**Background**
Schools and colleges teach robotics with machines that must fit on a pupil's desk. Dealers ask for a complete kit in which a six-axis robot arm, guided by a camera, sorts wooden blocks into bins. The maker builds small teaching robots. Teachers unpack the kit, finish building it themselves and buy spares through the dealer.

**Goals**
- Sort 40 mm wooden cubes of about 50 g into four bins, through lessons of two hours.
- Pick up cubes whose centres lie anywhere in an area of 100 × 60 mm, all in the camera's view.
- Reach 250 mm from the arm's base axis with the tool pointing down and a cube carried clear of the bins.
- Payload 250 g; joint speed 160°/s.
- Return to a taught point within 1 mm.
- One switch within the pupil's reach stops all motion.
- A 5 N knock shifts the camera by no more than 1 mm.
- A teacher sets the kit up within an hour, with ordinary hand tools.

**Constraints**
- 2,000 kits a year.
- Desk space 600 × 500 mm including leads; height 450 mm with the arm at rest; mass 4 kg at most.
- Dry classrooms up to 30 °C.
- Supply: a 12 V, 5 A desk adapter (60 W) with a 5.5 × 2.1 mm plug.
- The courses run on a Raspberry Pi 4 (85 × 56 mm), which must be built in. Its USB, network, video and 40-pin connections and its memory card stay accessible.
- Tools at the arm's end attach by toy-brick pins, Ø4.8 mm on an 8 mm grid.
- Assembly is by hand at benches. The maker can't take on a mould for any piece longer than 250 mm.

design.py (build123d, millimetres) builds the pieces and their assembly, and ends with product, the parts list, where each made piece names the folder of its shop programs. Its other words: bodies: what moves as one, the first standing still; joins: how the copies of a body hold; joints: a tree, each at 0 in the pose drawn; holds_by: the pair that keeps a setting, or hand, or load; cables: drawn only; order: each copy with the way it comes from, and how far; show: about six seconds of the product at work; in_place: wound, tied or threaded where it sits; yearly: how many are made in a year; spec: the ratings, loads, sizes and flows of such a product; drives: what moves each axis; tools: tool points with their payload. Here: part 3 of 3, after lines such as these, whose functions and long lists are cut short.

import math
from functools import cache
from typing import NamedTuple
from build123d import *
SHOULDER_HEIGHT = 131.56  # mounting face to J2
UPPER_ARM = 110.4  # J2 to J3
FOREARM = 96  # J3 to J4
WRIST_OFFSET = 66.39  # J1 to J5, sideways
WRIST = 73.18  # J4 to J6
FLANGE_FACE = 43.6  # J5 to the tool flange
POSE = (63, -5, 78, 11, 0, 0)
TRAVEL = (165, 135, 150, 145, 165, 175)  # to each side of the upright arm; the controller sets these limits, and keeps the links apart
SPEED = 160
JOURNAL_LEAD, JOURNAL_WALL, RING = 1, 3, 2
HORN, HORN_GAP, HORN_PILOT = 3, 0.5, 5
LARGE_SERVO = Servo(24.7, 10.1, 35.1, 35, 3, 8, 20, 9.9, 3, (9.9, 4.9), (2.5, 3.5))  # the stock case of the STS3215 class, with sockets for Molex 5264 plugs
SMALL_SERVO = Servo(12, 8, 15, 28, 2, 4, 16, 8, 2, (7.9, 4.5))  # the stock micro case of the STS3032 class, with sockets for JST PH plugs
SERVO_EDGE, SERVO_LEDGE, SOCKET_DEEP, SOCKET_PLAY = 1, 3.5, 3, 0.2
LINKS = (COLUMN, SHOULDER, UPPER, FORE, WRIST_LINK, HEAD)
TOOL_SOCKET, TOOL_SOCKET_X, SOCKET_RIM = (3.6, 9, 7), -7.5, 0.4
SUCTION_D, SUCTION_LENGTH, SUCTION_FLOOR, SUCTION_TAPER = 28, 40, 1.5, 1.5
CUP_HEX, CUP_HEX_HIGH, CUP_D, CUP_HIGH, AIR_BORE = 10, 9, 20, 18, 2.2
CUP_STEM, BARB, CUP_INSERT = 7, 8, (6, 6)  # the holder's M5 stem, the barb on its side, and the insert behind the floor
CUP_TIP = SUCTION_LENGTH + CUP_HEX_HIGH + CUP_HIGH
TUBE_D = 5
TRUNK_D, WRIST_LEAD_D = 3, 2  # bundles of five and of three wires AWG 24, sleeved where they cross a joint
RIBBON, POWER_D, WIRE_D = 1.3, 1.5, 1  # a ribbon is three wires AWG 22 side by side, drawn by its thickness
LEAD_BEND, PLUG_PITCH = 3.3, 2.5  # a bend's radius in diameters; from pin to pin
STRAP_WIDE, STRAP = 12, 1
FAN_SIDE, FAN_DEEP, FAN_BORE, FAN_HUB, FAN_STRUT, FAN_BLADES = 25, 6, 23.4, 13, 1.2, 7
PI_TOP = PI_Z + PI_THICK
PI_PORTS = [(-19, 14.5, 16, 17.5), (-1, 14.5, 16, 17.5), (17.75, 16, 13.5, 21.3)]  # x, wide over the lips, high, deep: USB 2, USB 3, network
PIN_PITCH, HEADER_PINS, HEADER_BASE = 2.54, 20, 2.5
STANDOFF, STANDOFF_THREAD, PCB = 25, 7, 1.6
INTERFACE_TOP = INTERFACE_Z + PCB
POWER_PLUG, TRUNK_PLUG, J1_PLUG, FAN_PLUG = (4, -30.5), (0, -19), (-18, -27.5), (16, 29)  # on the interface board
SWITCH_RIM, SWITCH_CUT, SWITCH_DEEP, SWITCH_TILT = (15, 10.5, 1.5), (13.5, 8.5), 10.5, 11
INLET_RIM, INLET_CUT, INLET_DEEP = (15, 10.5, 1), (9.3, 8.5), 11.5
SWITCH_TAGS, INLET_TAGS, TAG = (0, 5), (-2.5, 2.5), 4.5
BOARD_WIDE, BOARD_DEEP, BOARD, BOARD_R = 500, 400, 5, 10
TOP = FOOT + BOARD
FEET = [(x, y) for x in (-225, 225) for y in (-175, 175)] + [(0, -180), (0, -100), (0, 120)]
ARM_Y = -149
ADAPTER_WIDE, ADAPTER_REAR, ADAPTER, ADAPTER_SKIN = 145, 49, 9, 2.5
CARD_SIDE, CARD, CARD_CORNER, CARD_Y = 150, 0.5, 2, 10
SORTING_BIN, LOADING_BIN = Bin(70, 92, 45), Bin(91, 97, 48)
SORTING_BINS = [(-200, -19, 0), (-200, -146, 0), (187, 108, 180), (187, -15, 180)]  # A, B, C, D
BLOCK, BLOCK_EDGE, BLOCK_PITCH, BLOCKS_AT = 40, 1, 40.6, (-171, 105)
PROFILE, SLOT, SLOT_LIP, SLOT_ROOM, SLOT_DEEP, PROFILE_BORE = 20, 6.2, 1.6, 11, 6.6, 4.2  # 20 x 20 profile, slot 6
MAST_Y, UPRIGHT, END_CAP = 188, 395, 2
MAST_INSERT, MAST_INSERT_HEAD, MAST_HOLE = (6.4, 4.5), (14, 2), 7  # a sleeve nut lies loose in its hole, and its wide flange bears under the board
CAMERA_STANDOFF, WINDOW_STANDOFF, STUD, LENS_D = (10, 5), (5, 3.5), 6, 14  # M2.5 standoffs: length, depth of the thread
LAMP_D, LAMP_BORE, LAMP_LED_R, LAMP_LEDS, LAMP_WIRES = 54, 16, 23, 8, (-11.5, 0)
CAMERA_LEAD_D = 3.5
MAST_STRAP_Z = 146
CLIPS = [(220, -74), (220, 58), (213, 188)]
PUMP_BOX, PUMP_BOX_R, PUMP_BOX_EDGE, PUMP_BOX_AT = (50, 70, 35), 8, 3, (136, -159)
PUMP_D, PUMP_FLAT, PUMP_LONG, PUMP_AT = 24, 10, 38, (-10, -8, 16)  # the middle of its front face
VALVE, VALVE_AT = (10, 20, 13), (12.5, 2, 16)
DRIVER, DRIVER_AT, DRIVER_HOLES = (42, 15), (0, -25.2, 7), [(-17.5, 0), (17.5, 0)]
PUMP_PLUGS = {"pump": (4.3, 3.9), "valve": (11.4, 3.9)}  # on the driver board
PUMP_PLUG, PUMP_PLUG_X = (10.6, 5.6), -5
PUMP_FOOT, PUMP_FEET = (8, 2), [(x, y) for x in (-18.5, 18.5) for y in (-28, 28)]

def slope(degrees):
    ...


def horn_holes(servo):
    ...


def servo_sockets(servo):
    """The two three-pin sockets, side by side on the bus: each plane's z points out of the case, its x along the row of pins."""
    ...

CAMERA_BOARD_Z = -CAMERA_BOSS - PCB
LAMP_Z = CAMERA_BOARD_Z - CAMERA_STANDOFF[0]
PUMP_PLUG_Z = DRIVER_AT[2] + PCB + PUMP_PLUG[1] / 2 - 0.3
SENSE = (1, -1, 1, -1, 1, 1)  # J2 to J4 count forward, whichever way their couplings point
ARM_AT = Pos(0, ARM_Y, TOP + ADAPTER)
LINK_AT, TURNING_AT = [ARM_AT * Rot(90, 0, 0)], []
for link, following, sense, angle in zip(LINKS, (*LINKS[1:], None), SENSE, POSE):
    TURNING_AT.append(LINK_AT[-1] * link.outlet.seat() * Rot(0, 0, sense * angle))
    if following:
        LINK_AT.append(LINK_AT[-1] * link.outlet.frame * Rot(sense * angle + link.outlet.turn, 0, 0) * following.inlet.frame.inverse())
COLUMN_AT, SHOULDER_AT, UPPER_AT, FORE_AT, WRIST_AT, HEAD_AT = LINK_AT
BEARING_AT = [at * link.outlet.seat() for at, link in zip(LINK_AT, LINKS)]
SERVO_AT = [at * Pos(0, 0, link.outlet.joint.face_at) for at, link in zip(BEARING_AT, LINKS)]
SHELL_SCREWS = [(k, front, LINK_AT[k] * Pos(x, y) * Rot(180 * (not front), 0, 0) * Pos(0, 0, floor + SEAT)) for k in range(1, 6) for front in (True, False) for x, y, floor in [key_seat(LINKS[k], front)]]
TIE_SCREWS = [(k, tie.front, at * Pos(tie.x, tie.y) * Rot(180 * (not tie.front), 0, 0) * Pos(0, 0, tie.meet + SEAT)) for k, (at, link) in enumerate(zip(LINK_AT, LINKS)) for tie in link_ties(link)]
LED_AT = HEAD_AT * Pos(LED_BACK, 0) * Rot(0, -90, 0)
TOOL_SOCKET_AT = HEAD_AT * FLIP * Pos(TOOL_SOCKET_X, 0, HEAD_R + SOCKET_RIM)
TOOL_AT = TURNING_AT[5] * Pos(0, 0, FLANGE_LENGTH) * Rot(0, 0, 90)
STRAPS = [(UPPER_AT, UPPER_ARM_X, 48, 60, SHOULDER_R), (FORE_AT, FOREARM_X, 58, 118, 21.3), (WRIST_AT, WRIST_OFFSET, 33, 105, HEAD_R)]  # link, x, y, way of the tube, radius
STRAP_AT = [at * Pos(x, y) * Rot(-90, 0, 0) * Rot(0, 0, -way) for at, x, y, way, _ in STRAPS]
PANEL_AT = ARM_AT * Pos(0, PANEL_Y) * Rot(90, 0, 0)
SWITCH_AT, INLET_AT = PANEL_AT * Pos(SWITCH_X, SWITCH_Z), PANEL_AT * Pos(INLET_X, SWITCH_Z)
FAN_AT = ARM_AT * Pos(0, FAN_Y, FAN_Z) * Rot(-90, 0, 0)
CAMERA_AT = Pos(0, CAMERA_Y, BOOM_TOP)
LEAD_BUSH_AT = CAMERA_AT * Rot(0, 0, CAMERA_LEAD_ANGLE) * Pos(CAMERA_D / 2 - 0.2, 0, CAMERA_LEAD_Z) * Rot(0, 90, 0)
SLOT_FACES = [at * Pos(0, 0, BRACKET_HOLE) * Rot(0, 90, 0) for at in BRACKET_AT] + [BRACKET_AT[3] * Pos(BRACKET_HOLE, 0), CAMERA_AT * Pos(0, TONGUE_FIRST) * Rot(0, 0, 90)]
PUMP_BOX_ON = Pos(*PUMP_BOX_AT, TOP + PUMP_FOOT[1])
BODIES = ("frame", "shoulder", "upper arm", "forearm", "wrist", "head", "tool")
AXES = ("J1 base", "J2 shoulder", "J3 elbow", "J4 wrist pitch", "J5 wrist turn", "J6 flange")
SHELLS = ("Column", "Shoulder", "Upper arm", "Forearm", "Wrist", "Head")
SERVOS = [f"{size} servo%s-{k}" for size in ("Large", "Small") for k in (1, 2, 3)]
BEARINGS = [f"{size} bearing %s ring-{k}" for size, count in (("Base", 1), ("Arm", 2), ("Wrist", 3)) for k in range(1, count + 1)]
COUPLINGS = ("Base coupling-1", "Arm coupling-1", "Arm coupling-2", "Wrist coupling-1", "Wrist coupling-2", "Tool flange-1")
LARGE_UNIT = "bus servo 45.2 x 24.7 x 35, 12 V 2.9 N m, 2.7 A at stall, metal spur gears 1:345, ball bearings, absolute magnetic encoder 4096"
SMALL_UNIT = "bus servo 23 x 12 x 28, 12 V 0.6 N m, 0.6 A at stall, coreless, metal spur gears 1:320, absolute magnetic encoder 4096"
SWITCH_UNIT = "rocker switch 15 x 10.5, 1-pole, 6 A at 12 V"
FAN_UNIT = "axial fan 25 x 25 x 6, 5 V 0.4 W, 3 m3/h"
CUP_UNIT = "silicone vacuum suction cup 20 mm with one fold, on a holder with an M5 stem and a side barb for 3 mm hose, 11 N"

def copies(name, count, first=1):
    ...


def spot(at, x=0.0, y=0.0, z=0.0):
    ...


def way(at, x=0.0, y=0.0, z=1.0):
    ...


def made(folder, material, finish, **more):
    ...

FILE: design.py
def bought(name, material, finish, grams, **more):
    return {"bought": name, "material": material, "finish": finish, "grams": grams, **more}


def thread(d, start, end, male=False):
    return {"male": male, "d": d, "pitch": {2: 0.4, 2.5: 0.45, 3: 0.5, 5: 0.8}[d], "from": list(start), "to": list(end)}


def servo_pieces(name, servo, unit, grams):
    in_horn = [thread(servo.horn_screw, (x, y, HORN_GAP + HORN), (x, y, HORN_GAP)) for x, y in horn_holes(servo)]
    return {name: bought(unit, "aluminium", "black anodised aluminium", grams[0]), f"{name} horn": bought(unit, "aluminium", "aluminium", grams[1], threads=in_horn)}


def bearing_pieces(name, unit, grams):
    return {f"{name} bearing {ring} ring": bought(unit, "bearing steel", "ground steel", grams / 2) for ring in ("outer", "inner")}


def horn_screws(k):
    return copies("Large horn screw" if k < 3 else "Small horn screw", 4, 4 * (k % 3) + 1)


def link_screws(k, kind, front):
    """The screws of one kind whose heads lie in a half of link k."""
    screws = {"Shell screw": SHELL_SCREWS, "Tie screw": TIE_SCREWS}[kind]
    return [f"{kind}-{n}" for n, (owner, half, _) in enumerate(screws, 1) if (owner, half) == (k, front)]


def turning_parts(k):
    return [SERVOS[k] % " horn", COUPLINGS[k], BEARINGS[k] % "inner", *horn_screws(k)]


def link_parts(k):
    return [f"{SHELLS[k]} front-1", f"{SHELLS[k]} back-1", SERVOS[k] % "", BEARINGS[k] % "outer",
            *(name for kind in ("Shell screw", "Tie screw") for front in (True, False) for name in link_screws(k, kind, front))]


def put(names, source=(0, 0, 1), travel=30):
    return {"put": [names] if isinstance(names, str) else names, "from": list(source), "travel": travel}


def link_steps(k):
    """The drive is built aside. The back half is keyed and screwed to the disc of the joint before, so it holds itself while the drive is pressed into its seat and ribs;
    then one hand holds the front half while the other drives the screws. The J2 drive first stands in its fork, and the column is built lying on its front half."""
    out, front, back = way(BEARING_AT[k]), way(LINK_AT[k]), way(LINK_AT[k], z=-1)
    inward, drive = [-v for v in out], f"{AXES[k]} drive"
    steps = [{"group": drive, "steps": [
        {"put": [COUPLINGS[k]]}, put([BEARINGS[k] % "inner", BEARINGS[k] % "outer"], inward, 30),
        put([SERVOS[k] % "", SERVOS[k] % " horn"], inward, 10), put(horn_screws(k), out, 55)]}]
    if k == 0:
        return steps + [{"put": ["Column front-1"]}, put(f"@{drive}", back, 50), put("Column back-1", back, 30), put(link_screws(k, "Tie screw", False), back, 30)]
    back_half = [put(f"{SHELLS[k]} back-1", back, 36), put(link_screws(k, "Shell screw", False), back, 15)]
    if k == 5:
        back_half += [put("Tool socket-1", back, 10), put("LED controller-1", front, 35)]
    steps += [put(f"@{drive}", way(BEARING_AT[0]), 30), *back_half] if k == 1 else [*back_half, put(f"@{drive}", front, 36)]
    return steps + [put(f"{SHELLS[k]} front-1", front, 36), put(link_screws(k, "Shell screw", True) + link_screws(k, "Tie screw", True), front, 45), put(link_screws(k, "Tie screw", False), back, 45)]


def lead(d, finish, *points):
    """A cable through (body, point) pairs; at each it runs on from the point before to the next, unless its way is given."""
    places = [Vector(point[1]) for point in points]
    through = []
    for n, (body, at, *given) in enumerate(points):
        ahead = (places[min(n + 1, len(places) - 1)] - places[n]).normalized() if n + 1 < len(places) else Vector()
        behind = (places[n] - places[n - 1]).normalized() if n else Vector()
        through.append([body, list(at), given[0] if given else [round(v, 4) for v in (ahead + behind).normalized()]])
    return {"d": d, "finish": finish, "through": through}


def on(body, at, *points):
    return [(body, spot(at, *point)) for point in points]


def laid(d, *corners):
    """A lead that runs straight from one (body, point) to the next, and takes each corner in an even bend."""
    places = [Vector(at) for _, at in corners]
    ways = [(end - start).normalized() for start, end in zip(places, places[1:])]
    points = [(corners[0][0], places[0], ways[0])]
    for (body, _), at, behind, ahead in zip(corners[1:], places[1:], ways, ways[1:]):
        run = LEAD_BEND * d * slope(behind.get_angle(ahead) / 2)
        points += [(body, at - behind * run, behind), (body, at + ahead * run, ahead)]
    points.append((corners[-1][0], places[-1], ways[-1]))
    points = [point for point, before in zip(points, [None, *points]) if not before or (point[1] - before[1]).length > d / 4]
    return lead(d, "black plastic", *[(body, spot(Pos(at)), [round(v, 4) for v in along]) for body, at, along in points])


def socket(k, which, out, aside=0.0):
    """A corner that stands out from a servo's socket, and the lead's end inside it."""
    return on(BODIES[k], SERVO_AT[k] * servo_sockets(LINKS[k].outlet.joint.servo)[which].location, (aside, 0, out), (aside, 0, 1 - SOCKET_DEEP))


def j1_wire(pin):
    """Ground, 12 V or data: over the interface board's edge, and under the J1 servo into its socket."""
    (x, y), aside = J1_PLUG, pin * PLUG_PITCH
    edge = (pin * RIBBON - 30.6, pin * RIBBON - 25.5)
    return laid(RIBBON, *on("frame", ARM_AT, (x, y + aside, INTERFACE_TOP + 6), (x, y + aside, 47.5), (*edge, 47.5), (*edge, 19)), *socket(0, 1, 2.6, aside))


def crossing(k, r, outside, inside):
    """From a corner beside the waist, in through the middle of its window, to a corner on the axis, where the lead twists; heights are over the ring's floor."""
    joint = LINKS[k].outlet.joint
    at = BEARING_AT[k] * Rot(0, 0, joint.opens) * Pos(0, 0, joint.horn_at + RING)
    return on(BODIES[k], at, (r, 0, outside)) + on(BODIES[k + 1], at, (0, 0, inside))


def over_flank(k):
    """Along a small servo's front flank and round its nose into the upper socket."""
    side, z = -LINKS[k].outlet.nose * 11.8, servo_sockets(SMALL_SERVO)[1].origin.Z + 6
    return on(BODIES[k], SERVO_AT[k], (side, 6 - SMALL_SERVO.tail, z), (side, SMALL_SERVO.nose + 4.7, z)) + socket(k, 1, 4.7)


def wrist_lead(k):
    """From servo k, gripped between the two halves' ribs, through the joint to the next servo."""
    return laid(WRIST_LEAD_D, *socket(k, 0, 5.5)[::-1], *crossing(k, SMALL_SERVO.nose + 5.5, 0.4, 8.2), *on(BODIES[k + 1], TURNING_AT[k], (0, 0, 1.5)), *over_flank(k + 1))


def tag(at, x, deep, direction):
    return "frame", spot(at, x, 0, -deep - TAG), direction


def power_wire(at, x, deep, pin, finish):
    """From a solder tag to pin 1 to 4 of the interface board's plug; the wire to an inner pin lies over its neighbour."""
    over = POWER_D / 2 if pin in (2, 3) else -POWER_D / 2
    start, pin_x, y, z = spot(at, x, over, -deep - TAG), POWER_PLUG[0] + (pin - 2.5) * PLUG_PITCH, POWER_PLUG[1], 49.4 + over
    return {**laid(POWER_D, ("frame", start), *on("frame", ARM_AT, (start[0], y, z), (pin_x, y, z), (pin_x, y, INTERFACE_TOP + 7))), "finish": finish}


def driver_pin(name, pole):
    x, y = PUMP_PLUGS[name]
    return "frame", spot(PUMP_BOX_ON * Pos(DRIVER_AT), x + pole, y, PCB + 6), UPWARD


def pump_wire(k, pin):
    """Wire k of the pump's plug, along the board's front edge to a pin of the socket in the base."""
    x, z, lane = PIN_PITCH * ((pin - 1) // 2 - (HEADER_PINS - 1) / 2), INTERFACE_TOP + PIN_PITCH * (1.5 - pin % 2), WIRE_D * k
    over = [(22, -208.5 - lane, 42), (-10, -211, 51)] if x < 0 else [(x + 7, -211 - lane, 44)]
    return lead(WIRE_D, "black plastic", ("frame", spot(PUMP_BOX_ON, PUMP_PLUG_X + 2 * k - 3, 2 - PUMP_BOX[1] / 2, PUMP_PLUG_Z), FORWARD),
                *on("frame", Pos(), (123 + 2 * k, -200.5 - lane, 16), (107, -201.5 - lane, 8), (78, -206 - lane, 6), (45, -206.5 - lane, 12), *over),
                ("frame", spot(PANEL_AT, x, z), REARWARD))


def through_strap(k):
    onward = 1 if k < 2 else -1
    return [(BODIES[k + 2], spot(STRAP_AT[k], STRAPS[k][4] + TUBE_D / 2 + 0.3, 0, edge * onward * STRAP_WIDE / 2), way(STRAP_AT[k], z=onward)) for edge in (-1, 1)]


def reach(place, high, spin, seconds, lean=0, pitch=0):
    """The move that brings the cup to a height over a place on the board; it points down, or outward by pitch."""
    x, y = place[0], place[1] - ARM_Y
    out, tool, cos, sin = math.sqrt(x * x + y * y - WRIST_OFFSET ** 2), CUP_TIP + FLANGE_FACE, math.cos(math.radians(pitch)), math.sin(math.radians(pitch))
    ahead, up = out - WRIST * cos - tool * sin, high + tool * cos - WRIST * sin - TOP - ADAPTER - SHOULDER_HEIGHT
    elbow = math.acos((ahead ** 2 + up ** 2 - UPPER_ARM ** 2 - FOREARM ** 2) / (2 * UPPER_ARM * FOREARM))
    shoulder = math.atan2(ahead, up) - math.atan2(FOREARM * math.sin(elbow), UPPER_ARM + FOREARM * math.cos(elbow))
    angles = [math.degrees(a) for a in (math.atan2(-x, y) + math.atan2(WRIST_OFFSET, out), shoulder, elbow, math.radians(90 - pitch) - shoulder - elbow)] + [lean, spin]
    return {"move": {axis: round(angle - drawn, 1) for axis, angle, drawn in zip(AXES, angles, POSE)}, "seconds": seconds}


def bin_middle(k):
    x, y, turn = SORTING_BINS[k]
    return spot(Pos(x, y) * Rot(0, 0, turn), SORTING_BIN.long / 2)[:2]


def sort_into(k, spin, lean, pitch=0):
    """Takes a block from the card and lets it go over the middle of bin k."""
    return [reach(PICK, CARRY, 0, 0.7), reach(PICK, TOP + CARD + BLOCK, 0, 0.25), reach(PICK, CARRY, 0, 0.25),
            reach(bin_middle(k), CARRY, spin, 0.7, lean, pitch), reach(bin_middle(k), DROP, spin, 0.2, 0, pitch), reach(bin_middle(k), CARRY, spin, 0.2, 0, pitch)]


PICK, CARRY, DROP = (0, CARD_Y + 20), 100, 66  # where the user lays a block; heights of the cup
UPWARD, DOWNWARD, FORWARD, REARWARD, RIGHTWARD = [0, 0, 1], [0, 0, -1], [0, -1, 0], [0, 1, 0], [1, 0, 0]
POLES = ((-1, "red plastic"), (1, "black plastic"))

# Inlet to switch, switch to the interface board's plug (JST XH), and the return; each of the plug's four contacts has a wire of its own
POWER_WIRES = [
    lead(POWER_D, "red plastic", tag(INLET_AT, INLET_TAGS[0], INLET_DEEP, REARWARD), *on("frame", ARM_AT, (11, -31, 52.2), (1.5, -28, 54), (-8.3, -31.8, 52.2)),
         tag(SWITCH_AT, SWITCH_TAGS[1], SWITCH_DEEP, FORWARD)),
    *[power_wire(SWITCH_AT, SWITCH_TAGS[0], SWITCH_DEEP, pin, "red plastic") for pin in (1, 2)],
    *[power_wire(INLET_AT, INLET_TAGS[1], INLET_DEEP, pin, "black plastic") for pin in (3, 4)],
]
# The J1 servo's own lead; the trunk through J1 and J2, with spliced branches to the J2 and J3 servos; and the wrist's chain, which ends at the tool socket
J2_SPLICE, J3_SPLICE = on("shoulder", SHOULDER_AT, (12, -41.7)), on("upper arm", UPPER_AT, (80, 48))
BUS_LEADS = [
    *[j1_wire(pin) for pin in (-1, 0, 1)],
    laid(TRUNK_D, *on("frame", ARM_AT, (*TRUNK_PLUG, INTERFACE_TOP + 6)), *crossing(0, -TRUNK_PLUG[1], -0.2, 10.6), *on("shoulder", SHOULDER_AT, (0, -47), (20.4, -38)),
         *crossing(1, 23.2, -3.7, 12), *on("upper arm", UPPER_AT, (64, 0), (82, 10), (76, 30)), *J3_SPLICE),
    laid(RIBBON, *J2_SPLICE, *on("shoulder", SHOULDER_AT, (-19.4, -39)), *socket(1, 0, 2.4)),
    laid(RIBBON, *J3_SPLICE, *on("upper arm", UPPER_AT, (89.4, 66)), *socket(2, 1, 2.4)),
    laid(WRIST_LEAD_D, *J3_SPLICE, *on("upper arm", UPPER_AT, (78, 56), (50.2, 62)), *crossing(2, 23.2, -3.7, 12),
         *on("forearm", FORE_AT, (-4, 0), (-12, 14), (-6, 35), (7, 68, 8)), *over_flank(3)),
    wrist_lead(3), wrist_lead(4),
    laid(RIBBON, *socket(5, 0, 2.4)[::-1], *on("head", LED_AT, (0, 10.4, 2))),
    lead(WIRE_D, "black plastic", ("head", spot(LED_AT, -6, 10, 2), way(LED_AT, z=-1)), *on("head", HEAD_AT, (-9, 8.5, -8.2)),
         ("head", spot(TOOL_SOCKET_AT, 0, -1, -TOOL_SOCKET[2] - 0.6))),
]
# From the fan's upper corner over the interface board's edge to its plug
FAN_WIRES = [lead(WIRE_D, colour, ("frame", spot(FAN_AT, 8 + pole, -FAN_SIDE / 2, 1), UPWARD), *on("frame", ARM_AT, (9.5 + pole, 36, 44.2), (13.5 + pole, 31.6, 46.8)),
                  ("frame", spot(ARM_AT, FAN_PLUG[0] + pole, FAN_PLUG[1], INTERFACE_TOP + 6), DOWNWARD)) for pole, colour in POLES]
# Down the mast and through the clips
CAMERA_LEADS = [
    lead(CAMERA_LEAD_D, "black rubber", ("frame", spot(CAMERA_AT, 5, 17.3, -11), way(CAMERA_AT * Rot(0, 0, 25), 1, 0, 0)), *[("frame", spot(LEAD_BUSH_AT, z=z), way(LEAD_BUSH_AT)) for z in (-4.5, 4)],
         *on("frame", Pos(), (22, 91, 388), (14, 134, 390), (13, 180, 380), (11, 202, 330)),
         ("frame", [0, MAST_Y + (PROFILE + CAMERA_LEAD_D) / 2 + 0.3, MAST_STRAP_Z], DOWNWARD), *on("frame", Pos(), (8, 202, 60), (40, 202, 17), (90, 198, 10.5), (160, 203, 11), (200, 208, 11.5)),
         *[("frame", [x, y, TOP + 3.6], FORWARD) for x, y in CLIPS[::-1]],
         *on("frame", Pos(), (238, -115, 10), (240, -170, 10), (222, -201, 9.6), (190, -203, 2.6), (150, -202.2, 1.8), (75, -203, 1.8), (25, -207, 1.8), (-8, -221, 10)),
         ("frame", spot(PANEL_AT, PI_PORTS[0][0], PI_TOP + 3), REARWARD)),
    *[lead(WIRE_D, colour, *[("frame", spot(CAMERA_AT, LAMP_WIRES[0], LAMP_WIRES[1] - 1.8 * pole, z), DOWNWARD) for z in (CAMERA_BOARD_Z, LAMP_Z)]) for pole, colour in POLES],
]
# Pump signal, valve signal, ground and 5 V from the base; two wires each to the pump and the valve
PUMP_WIRES = [
    *[pump_wire(k, pin) for k, pin in enumerate((40, 38, 39, 4))],
    *[lead(WIRE_D, colour, driver_pin("pump", pole), *on("frame", PUMP_BOX_ON, (6 + 0.6 * pole, -18.5, 20 + pole), (7, -12, 21 + pole), (4.8, -3, 20 + pole), (4.8, 24, 19 + pole), (2.6, 30.8, 17 + pole)),
           ("frame", spot(PUMP_BOX_ON, -4, PUMP_AT[1] + PUMP_LONG + 0.7, PUMP_AT[2] + 2 * pole), [-1, 0, 0])) for pole, colour in POLES],
    *[lead(WIRE_D, colour, driver_pin("valve", pole), *on("frame", PUMP_BOX_ON, (13.5 + pole, -18.5, 20 + pole)),
           ("frame", spot(PUMP_BOX_ON, VALVE_AT[0] + 3.8, VALVE_AT[1] - VALVE[1] / 2, VALVE_AT[2] + 4 + pole), REARWARD)) for pole, colour in POLES],
]
AIR_TUBES = [
    # from the pump to the valve
    lead(4, "translucent white", ("frame", spot(PUMP_BOX_ON, PUMP_AT[0] - 4, PUMP_AT[1] - 5, PUMP_AT[2] + 2), FORWARD), ("frame", spot(PUMP_BOX_ON, -0.75, -26.2, 23), RIGHTWARD),
         ("frame", spot(PUMP_BOX_ON, VALVE_AT[0], VALVE_AT[1] - VALVE[1] / 2 - 5, VALVE_AT[2]), REARWARD)),
    # from the valve under the three straps to the suction head, with a loop at each joint; the last one, for J5 and J6, hangs behind the wrist
    lead(TUBE_D, "translucent white", *[("frame", spot(PUMP_BOX_ON, x, *VALVE_AT[1:]), RIGHTWARD) for x in (VALVE_AT[0] + VALVE[0] / 2 + 4.5, PUMP_BOX[0] / 2 + 2)],
         *on("frame", Pos(), (183, -180, 17), (165, -207, 11), (124, -211, 11), (89, -180, 12), (76, -132, 26), (68, -104, 85)), *through_strap(0),
         *on("upper arm", UPPER_AT, (66, 109, 38), (58, 146, 55), (23, 155, 46)), *on("forearm", FORE_AT, (-6, -7, 33)), *through_strap(1),
         *on("forearm", FORE_AT, (-13, 81, 19), (-28, 111, 5), (-10, 134, -7)), *on("wrist", WRIST_AT, (18, 41, 0), (36, 53.5, 14), (53.5, 52, 20.5)), *through_strap(2),
         *on("wrist", WRIST_AT, (66, 10, 23), (83, 2, 14), (97, -2, -8), (131, 14, -48), (147, 41, -88), (146, 68, -92)), *on("tool", TOOL_AT, (8, 64, 49)),
         ("tool", spot(TOOL_AT, 0, CUP_HEX / 2 + BARB, SUCTION_LENGTH + CUP_HEX_HIGH / 2), way(TOOL_AT, y=-1, z=0))),
]

product = {
    "name": "Robot arm vision sorting kit",
    "yearly": 2000,
    "pieces": {
        **{f"{shell} {half}": made(f"{shell} {half}".lower().replace(" ", "_"), "ABS", "white plastic") for shell in SHELLS for half in ("front", "back")},
        **{f"{size} coupling": made(f"{size.lower()}_coupling", "aluminium 6061-T6", "aluminium") for size in ("Base", "Arm", "Wrist")},
        "Tool flange": made("tool_flange", "aluminium 6061-T6", "aluminium"),
        "Base housing": made("base_housing", "ABS", "#b9bfbe plastic"),
        "Base floor": made("base_floor", "ABS", "#b9bfbe plastic"),
        "Port panel": made("port_panel", "ABS", "#d3d7d5 plastic"),
        "Interface board": made("interface_board", "FR4", "green plastic"),
        "Suction head cap": made("suction_cap", "ABS", "white plastic"),
        "Suction head body": made("suction_body", "ABS", "white plastic"),
        "Board": made("board", "acrylic", "#1c1c1c plastic"),
        "Adapter": made("adapter", "ABS", "#222222 plastic"),
        "Marker card": made("marker_card", "PP", "#e2e2e0 plastic"),
        "Sorting bin": made("sorting_bin", "PP", "black plastic"),
        "Loading bin": made("loading_bin", "PP", "black plastic"),
        "Yellow block": made("block", "beech", "#f4d912 paint"),
        "Blue block": made("block", "beech", "#2fa8d8 paint"),
        "Upright": made("upright", "aluminium 6063-T6", "black anodised"),
        "Boom": made("boom", "aluminium 6063-T6", "black anodised"),

        "Camera lid": made("camera_lid", "aluminium 5052-H32", "#2b2b2d paint"),
        "Camera case": made("camera_case", "aluminium A380", "#2b2b2d paint"),
        "Lamp board": made("lamp_board", "FR4", "white plastic"),
        "Lamp window": made("lamp_window", "acrylic", "clear"),
        "Pump box": made("pump_box", "ABS", "white plastic"),
        "Pump box floor": made("pump_lid", "ABS", "white plastic"),
        "Pump driver board": made("pump_driver", "FR4", "green plastic"),
        **servo_pieces("Large servo", LARGE_SERVO, LARGE_UNIT, (51, 4)),
        **servo_pieces("Small servo", SMALL_SERVO, SMALL_UNIT, (18.5, 2.5)),
        **bearing_pieces("Base", "thin section ball bearing 6806-ZZ 30 x 42 x 7, 2.9 kN", 25),
        **bearing_pieces("Arm", "thin section ball bearing 6706-ZZ 30 x 37 x 4, 0.95 kN", 8),
        **bearing_pieces("Wrist", "thin section ball bearing 6705-ZZ 25 x 32 x 4, 0.84 kN", 7),
        "Computer": bought("single-board computer Raspberry Pi 4, 5 V 6 W", "FR4", "#8d9391 plastic", 46, inside="black plastic"),
        "Heat sink": bought("heat sink 22 x 22 x 6 with thermal tape", "aluminium", "black anodised aluminium", 4),
        "Fan frame": bought(FAN_UNIT, "PBT", "black plastic", 3),
        "Fan rotor": bought(FAN_UNIT, "PBT", "dark grey plastic", 2),
        "Riser header": bought("stacking header 2 x 20, 2.54 mm pitch, 22.5 high", "PBT", "black plastic", 8),
        "Pin socket": bought("pin socket 2 x 20, right angle, 2.54 mm pitch", "PBT", "black plastic", 4),
        "Power inlet": bought("snap-in DC barrel jack 5.5 x 2.1 with solder tags, 24 V 5 A", "PBT", "black plastic", 2),
        "Power switch housing": bought(SWITCH_UNIT, "pa66", "black plastic", 1.4),
        "Power switch rocker": bought(SWITCH_UNIT, "pa66", "#d8242c plastic", 0.5),
        "LED controller": bought("cased controller 24 x 24 with 25 colour LEDs, button and bus interface, 12 V 2.5 W", "PC", "#303232 plastic", 14),
        "Tool socket": bought("snap-in tool socket, 3 pins, 2 mm pitch, with lead", "pa66", "#ddd6b8 plastic", 0.5),
        "Brick pin": bought("toy-brick pin 4.8 x 16, slit, with snap lips", "acetal (POM)", "black plastic", 0.2, flexible=True),
        "Suction cup fitting": bought(CUP_UNIT, "brass", "nickel", 7.5, threads=[thread(5, (0, 0, 0), (0, 0, -CUP_STEM), True)]),
        "Suction cup": bought(CUP_UNIT, "silicone rubber", "translucent white", 1.2, flexible=True),
        **{f"{name} strap": bought(f"hook and loop strap 12 x {length}", "fabric", colour, 1, flexible=True)
           for name, length, colour in (("Upper arm", 200, "white plastic"), ("Forearm", 180, "white plastic"), ("Wrist", 160, "white plastic"), ("Mast", 130, "black plastic"))},
        "Vacuum pump": bought("diaphragm vacuum pump 5 V 2 W, 0.5 bar", "steel", "zinc steel", 42),
        "Vent valve": bought("3-way solenoid valve 5 V 1 W, vent shut and cup joined to pump without current", "steel", "zinc steel", 13),
        "Camera module": bought("USB camera module 1920 x 1080 with M12 lens 2.8 mm, 5 V 0.45 W", "FR4", "black plastic", 12),
        "Strain relief grommet": bought("moulded strain relief for a 3.5 lead, 5 mm hole", "rubber", "black rubber", 0.2),
        "Corner bracket": bought("corner bracket 28 x 28 x 20 for profile 20", "aluminium A380", "black paint", 11),
        "Slot nut": bought("hammer nut for profile 20, slot 6, M5, steel", "mild steel", "zinc steel", 1, threads=[thread(5, (0, 0, 1.3), (0, 0, -3.1))]),
        "End cap": bought("end cap for profile 20 x 20", "PA6", "#3a3a3c plastic", 1),
        "Cable clip": bought("self-adhesive cable clip 20 x 14", "pa66", "black plastic", 0.7),
        "Board standoff": bought("hexagon standoff M2.5 x 25, female-female, brass", "brass", "brass", 4,
                                 threads=[thread(2.5, (0, 0, 0), (0, 0, STANDOFF_THREAD)), thread(2.5, (0, 0, STANDOFF), (0, 0, STANDOFF - STANDOFF_THREAD))]),
        **{name: bought(f"male-female hexagon standoff M2.5 x {long} + {STUD}, 5 across flats, brass", "brass", "brass", grams,
                        threads=[thread(2.5, (0, 0, -0.675), (0, 0, -STUD), True), thread(2.5, (0, 0, long), (0, 0, long - deep))])
           for name, (long, deep), grams in (("Camera standoff", CAMERA_STANDOFF, 1.9), ("Window standoff", WINDOW_STANDOFF, 1))},
        "Mast insert": bought("sleeve nut M5, sleeve 6.4 x 4.5, with a hexagon flange 14 x 2, steel", "mild steel", "zinc steel", 2.8, threads=[thread(5, (0, 0, MAST_INSERT[1]), (0, 0, -MAST_INSERT_HEAD[1]))]),
        # The horn screws are set with thread lock. The shell screws have a nylon patch, because thread lock cracks ABS, and take only 0.05 N m. Both are listed plain
        **{name: {"bought": size} for name, size in (
            ("Rubber foot", "FOOT 20x3"), ("Adapter insert", "INSERT M4x6"), ("Base insert", "INSERT M3x4"), ("Adapter screw", "ISO10642 M4x14"), ("Arm screw", "ISO10642 M3x12"),
            ("Base screw", "TAPPING 2.9x13"), ("Computer screw", "ISO10642 M2.5x16"), ("Interface screw", "ISO7045 M2.5x6"), ("Large horn screw", "ISO7380 M3x5"),
            ("Small horn screw", "ISO4762 M2x5"), ("Shell screw", "ISO4762 M2x5"), ("Tie screw", "TAPPING 2.2x9.5"), ("Suction cup nut", "INSERT M5x6"),
            ("Window screw", "ISO7045 M2.5x5"), ("Pump box screw", "TAPPING 2.2x9.5"), ("Driver screw", "TAPPING 2.2x6.5"), ("Pump box foot", "FOOT 8x2"))},
        **{name: {"bought": size, "finish": "blackened steel"} for name, size in (("Bracket screw", "ISO7380 M5x8"), ("Mast screw", "ISO7380 M5x10"), ("Camera screw", "ISO7380 M5x10"),
                                                                                  ("Camera lid screw", "ISO10642 M3x10"))},
    },
    "bodies": {
        "frame": ["Board-1"],
        **{BODIES[k]: turning_parts(k - 1) + link_parts(k) + more for k, more in enumerate(
            ([], ["Upper arm strap-1"], ["Forearm strap-1"], ["Wrist strap-1"], ["LED controller-1", "Tool socket-1"]), 1)},
        "tool": turning_parts(5) + copies("Brick pin", 4) + ["Suction head cap-1", "Suction head body-1", "Suction cup nut-1", "Suction cup fitting-1", "Suction cup-1"],
        "rocker": ["Power switch rocker-1"],
        "fan": ["Fan rotor-1"],
    },
    "joins": [
        *[[BEARINGS[k] % "inner", COUPLINGS[k], "press"] for k in range(6)],
        # Feet and clips are self-adhesive and the heat sink is taped on
        *[[name, "Board-1", "glue"] for name in copies("Rubber foot", len(FEET)) + copies("Cable clip", len(CLIPS))],
        *[join for name in copies("Pump box foot", len(PUMP_FEET)) for join in ([name, "Pump box floor-1", "glue"], [name, "Board-1", "rests"])],
        # The knurled inserts are melted into their holes, not pressed cold
        ["Suction cup nut-1", "Suction head body-1", "press"],
        *[[name, "Adapter-1", "press"] for name in copies("Adapter insert", 4)],
        *[[name, "Base floor-1", "press"] for name in copies("Base insert", 4)],
        *[[name, holder, "snap"] for name in copies("Brick pin", 4) for holder in ("Tool flange-1", "Suction head cap-1")],
        *[[name, "Interface board-1", "solder"] for name in ("Riser header-1", "Pin socket-1")],
        *[[f"{name} strap-1", f"{name} front-1", "tie"] for name in SHELLS[2:5]],
        *[[name, "Board-1", "rests"] for name in ("Marker card-1", "Loading bin-1", *copies("Sorting bin", 4))],
        *[[name, "Loading bin-1", "rests"] for name in copies("Yellow block", 2) + copies("Blue block", 2)],
        ["Mast strap-1", "Upright-1", "tie"], ["End cap-1", "Upright-1", "press"], ["Heat sink-1", "Computer-1", "glue"],
        ["Power switch housing-1", "Port panel-1", "snap"], ["Power inlet-1", "Port panel-1", "snap"], ["Tool socket-1", "Head back-1", "snap"],
        ["Strain relief grommet-1", "Camera case-1", "snap"], ["Suction head cap-1", "Suction head body-1", "glue"],
    ],
    "joints": [
        *[{"name": AXES[k], "type": "hinge", "on": BODIES[k], "moves": BODIES[k + 1], "at": spot(BEARING_AT[k], z=LINKS[k].outlet.joint.inner_face + LINKS[k].outlet.joint.wide / 2),
           "axis": way(BEARING_AT[k], z=SENSE[k]), "range": [-TRAVEL[k] - POSE[k], TRAVEL[k] - POSE[k]]} for k in range(6)],
        {"name": "power", "type": "hinge", "on": "frame", "moves": "rocker", "at": spot(SWITCH_AT, z=SWITCH_RIM[2] / 2), "axis": way(SWITCH_AT, y=1, z=0),
         "range": [0, 2 * SWITCH_TILT], "holds_by": ["Power switch rocker-1", "Power switch housing-1"]},
        {"name": "fan", "type": "hinge", "on": "frame", "moves": "fan", "at": spot(FAN_AT, z=FAN_DEEP / 2), "axis": way(FAN_AT)},
    ],
    "drives": [{"joint": AXES[k], "by": [SERVOS[k] % "", SERVOS[k] % " horn"], "rated": 1.0 if k < 3 else 0.2, "peak": 2.9 if k < 3 else 0.6, "speed": SPEED, "brake": False} for k in range(6)],
    "tools": [{"on": "Suction cup-1", "at": spot(TOOL_AT, z=CUP_TIP), "payload_kg": 0.25}],
    # 12 V 5 A from the desk adapter: power inlet, rocker switch (the only stop) and 5 A fuse, then the 5 V converter (1 A) and, beside it, an electronic fuse.
    # That holds the servo bus (12 V, ground, data at 1 Mbit/s) to 3.8 A and shuts it off in a stall, so the adapter is never overloaded and the computer runs on.
    # The bus takes 2.5 A with 250 g at full reach. No plug carries more than its rating: J1, J2 and J3 (2.7 A each at stall) have a 3 A plug each and pass nothing on;
    # the supply's plug (6 A) and the trunk (5 A) have two contacts and two wires a pole; J4 to J6 (0.6 A each at stall) and the LED controller with its tool socket (0.2 A) are chained on 2 A plugs.
    # Each servo has its own driver, encoder and overload cut-out, and none has a brake.
    # 5 V 3 A from the interface board's converter: the computer (1.2 A) through the riser header; camera (90 mA) and lamp (130 mA) through USB; the fan (80 mA);
    # pump (0.4 A) and vent valve (0.2 A) through the pin socket, four wires, and the two transistors of the pump driver board.
    "cables": [*POWER_WIRES, *BUS_LEADS, *FAN_WIRES, *CAMERA_LEADS, *PUMP_WIRES, *AIR_TUBES],
    "order": [
        # Each lead is laid in with its drive, before the front half closes; leads have no steps of their own
        {"group": "column", "steps": link_steps(0)},
        {"group": "interface", "steps": [{"put": ["Interface board-1"]}, put("Riser header-1", DOWNWARD, 10), put("Pin socket-1", UPWARD, 10)]},
        {"group": "panel", "steps": [{"put": ["Port panel-1"]}, put(["Power switch housing-1", "Power switch rocker-1"], FORWARD, 20), put("Power inlet-1", FORWARD, 20)]},
        {"group": "suction head", "steps": [
            {"put": ["Suction head body-1"]}, put("Suction cup nut-1", way(TOOL_AT, z=-1), 45), put(["Suction cup fitting-1", "Suction cup-1"], way(TOOL_AT), 20),
            put("Suction head cap-1", way(TOOL_AT, z=-1), 10), put(copies("Brick pin", 4), way(TOOL_AT, z=-1), 10)]},
        {"group": "adapter", "steps": [{"put": ["Adapter-1"]}, put(copies("Adapter insert", 4), UPWARD, 10)]},
        {"group": "arm", "steps": [
            {"put": ["Base floor-1"]}, put(copies("Base insert", 4), UPWARD, 10), put("Computer-1", UPWARD, 40), put("Heat sink-1", UPWARD, 35),
            put(copies("Board standoff", 4), UPWARD, 35), put(copies("Computer screw", 4), DOWNWARD, 15), put("@interface", UPWARD, 35), put(copies("Interface screw", 4), UPWARD, 15),
            put(["Fan frame-1", "Fan rotor-1"], UPWARD, 30), put("@panel", FORWARD, 25), put("@column", UPWARD, 45), put("Base housing-1", UPWARD, 120), put(copies("Base screw", 4), DOWNWARD, 60),
            *[step for k in range(1, 6) for step in link_steps(k)],
            put("@adapter", DOWNWARD, 10), put(copies("Arm screw", 4), DOWNWARD, 20)]},
        {"group": "camera", "steps": [
            {"put": ["Camera case-1"]}, put("Strain relief grommet-1", way(LEAD_BUSH_AT), 10), put("Camera module-1", DOWNWARD, 30), put(copies("Camera standoff", 2), DOWNWARD, 30), put("Lamp board-1", DOWNWARD, 15),
            put(copies("Window standoff", 2), DOWNWARD, 20), put("Lamp window-1", DOWNWARD, 10), put(copies("Window screw", 2), DOWNWARD, 10),
            put("Camera lid-1", UPWARD, 10), put(copies("Camera lid screw", 2), UPWARD, 15)]},
        {"group": "boom", "steps": [{"put": ["Boom-1"]}, put("Slot nut-5", REARWARD, 25), put("Slot nut-6", FORWARD, 25), put("Corner bracket-4", DOWNWARD, 10), put("Bracket screw-5", DOWNWARD, 12)]},
        {"group": "mast", "steps": [
            {"put": ["Upright-1"]}, put(copies("Slot nut", 3), DOWNWARD, 25), put("Slot nut-4", UPWARD, 50),
            *[step for k in range(3) for step in (put(f"Corner bracket-{k + 1}", way(SLOT_FACES[k]), 10), put(f"Bracket screw-{k + 1}", way(SLOT_FACES[k]), 12))],
            put("@boom", FORWARD, 10), put("Bracket screw-4", FORWARD, 12), put("End cap-1", UPWARD, 10)]},
        {"group": "pump", "steps": [
            {"put": ["Pump box floor-1"]}, put("Pump driver board-1"), put(copies("Driver screw", 2)), put("Vacuum pump-1"), put("Vent valve-1"), put("Pump box-1", UPWARD, 35),
            put(copies("Pump box screw", 2), DOWNWARD, 35), put(copies("Pump box foot", len(PUMP_FEET)), DOWNWARD, 5)]},
        {"put": ["Board-1"]}, put(copies("Rubber foot", len(FEET)), DOWNWARD, 5), put("@arm", UPWARD, 10), put(copies("Adapter screw", 4), DOWNWARD, 16),
        put("@mast", UPWARD, 10), *[step for k in (1, 2, 3) for step in (put(f"Mast insert-{k}", DOWNWARD, 8), put(f"Mast screw-{k}", UPWARD, 35))],
        put("@camera", UPWARD, 35), put("Camera screw-1", UPWARD, 12),
        put(copies("Cable clip", len(CLIPS)), UPWARD, 10), {"put": ["Marker card-1"], "path": [[0, 0, 20], [330, 0, 0]]},
        put(["Loading bin-1", *copies("Sorting bin", 4)], UPWARD, 60), put("@pump", UPWARD, 60), put("@suction head", way(TOOL_AT), 12),
        {"put": [f"{name} strap-1" for name in (*SHELLS[2:5], "Mast")], "in_place": "wound"},
        put(copies("Yellow block", 2) + copies("Blue block", 2), UPWARD, 50),
    ],
    "show": [*sort_into(0, 45, 15), *sort_into(2, -45, -15, 12), *sort_into(1, 90, 15), *sort_into(3, -90, -15)],
    "spec": {
        "size": [BOARD_WIDE, BOARD_DEEP, 405],
        "grams": 3000,
        "volts": 12,
        "watts": 60,
    },
}
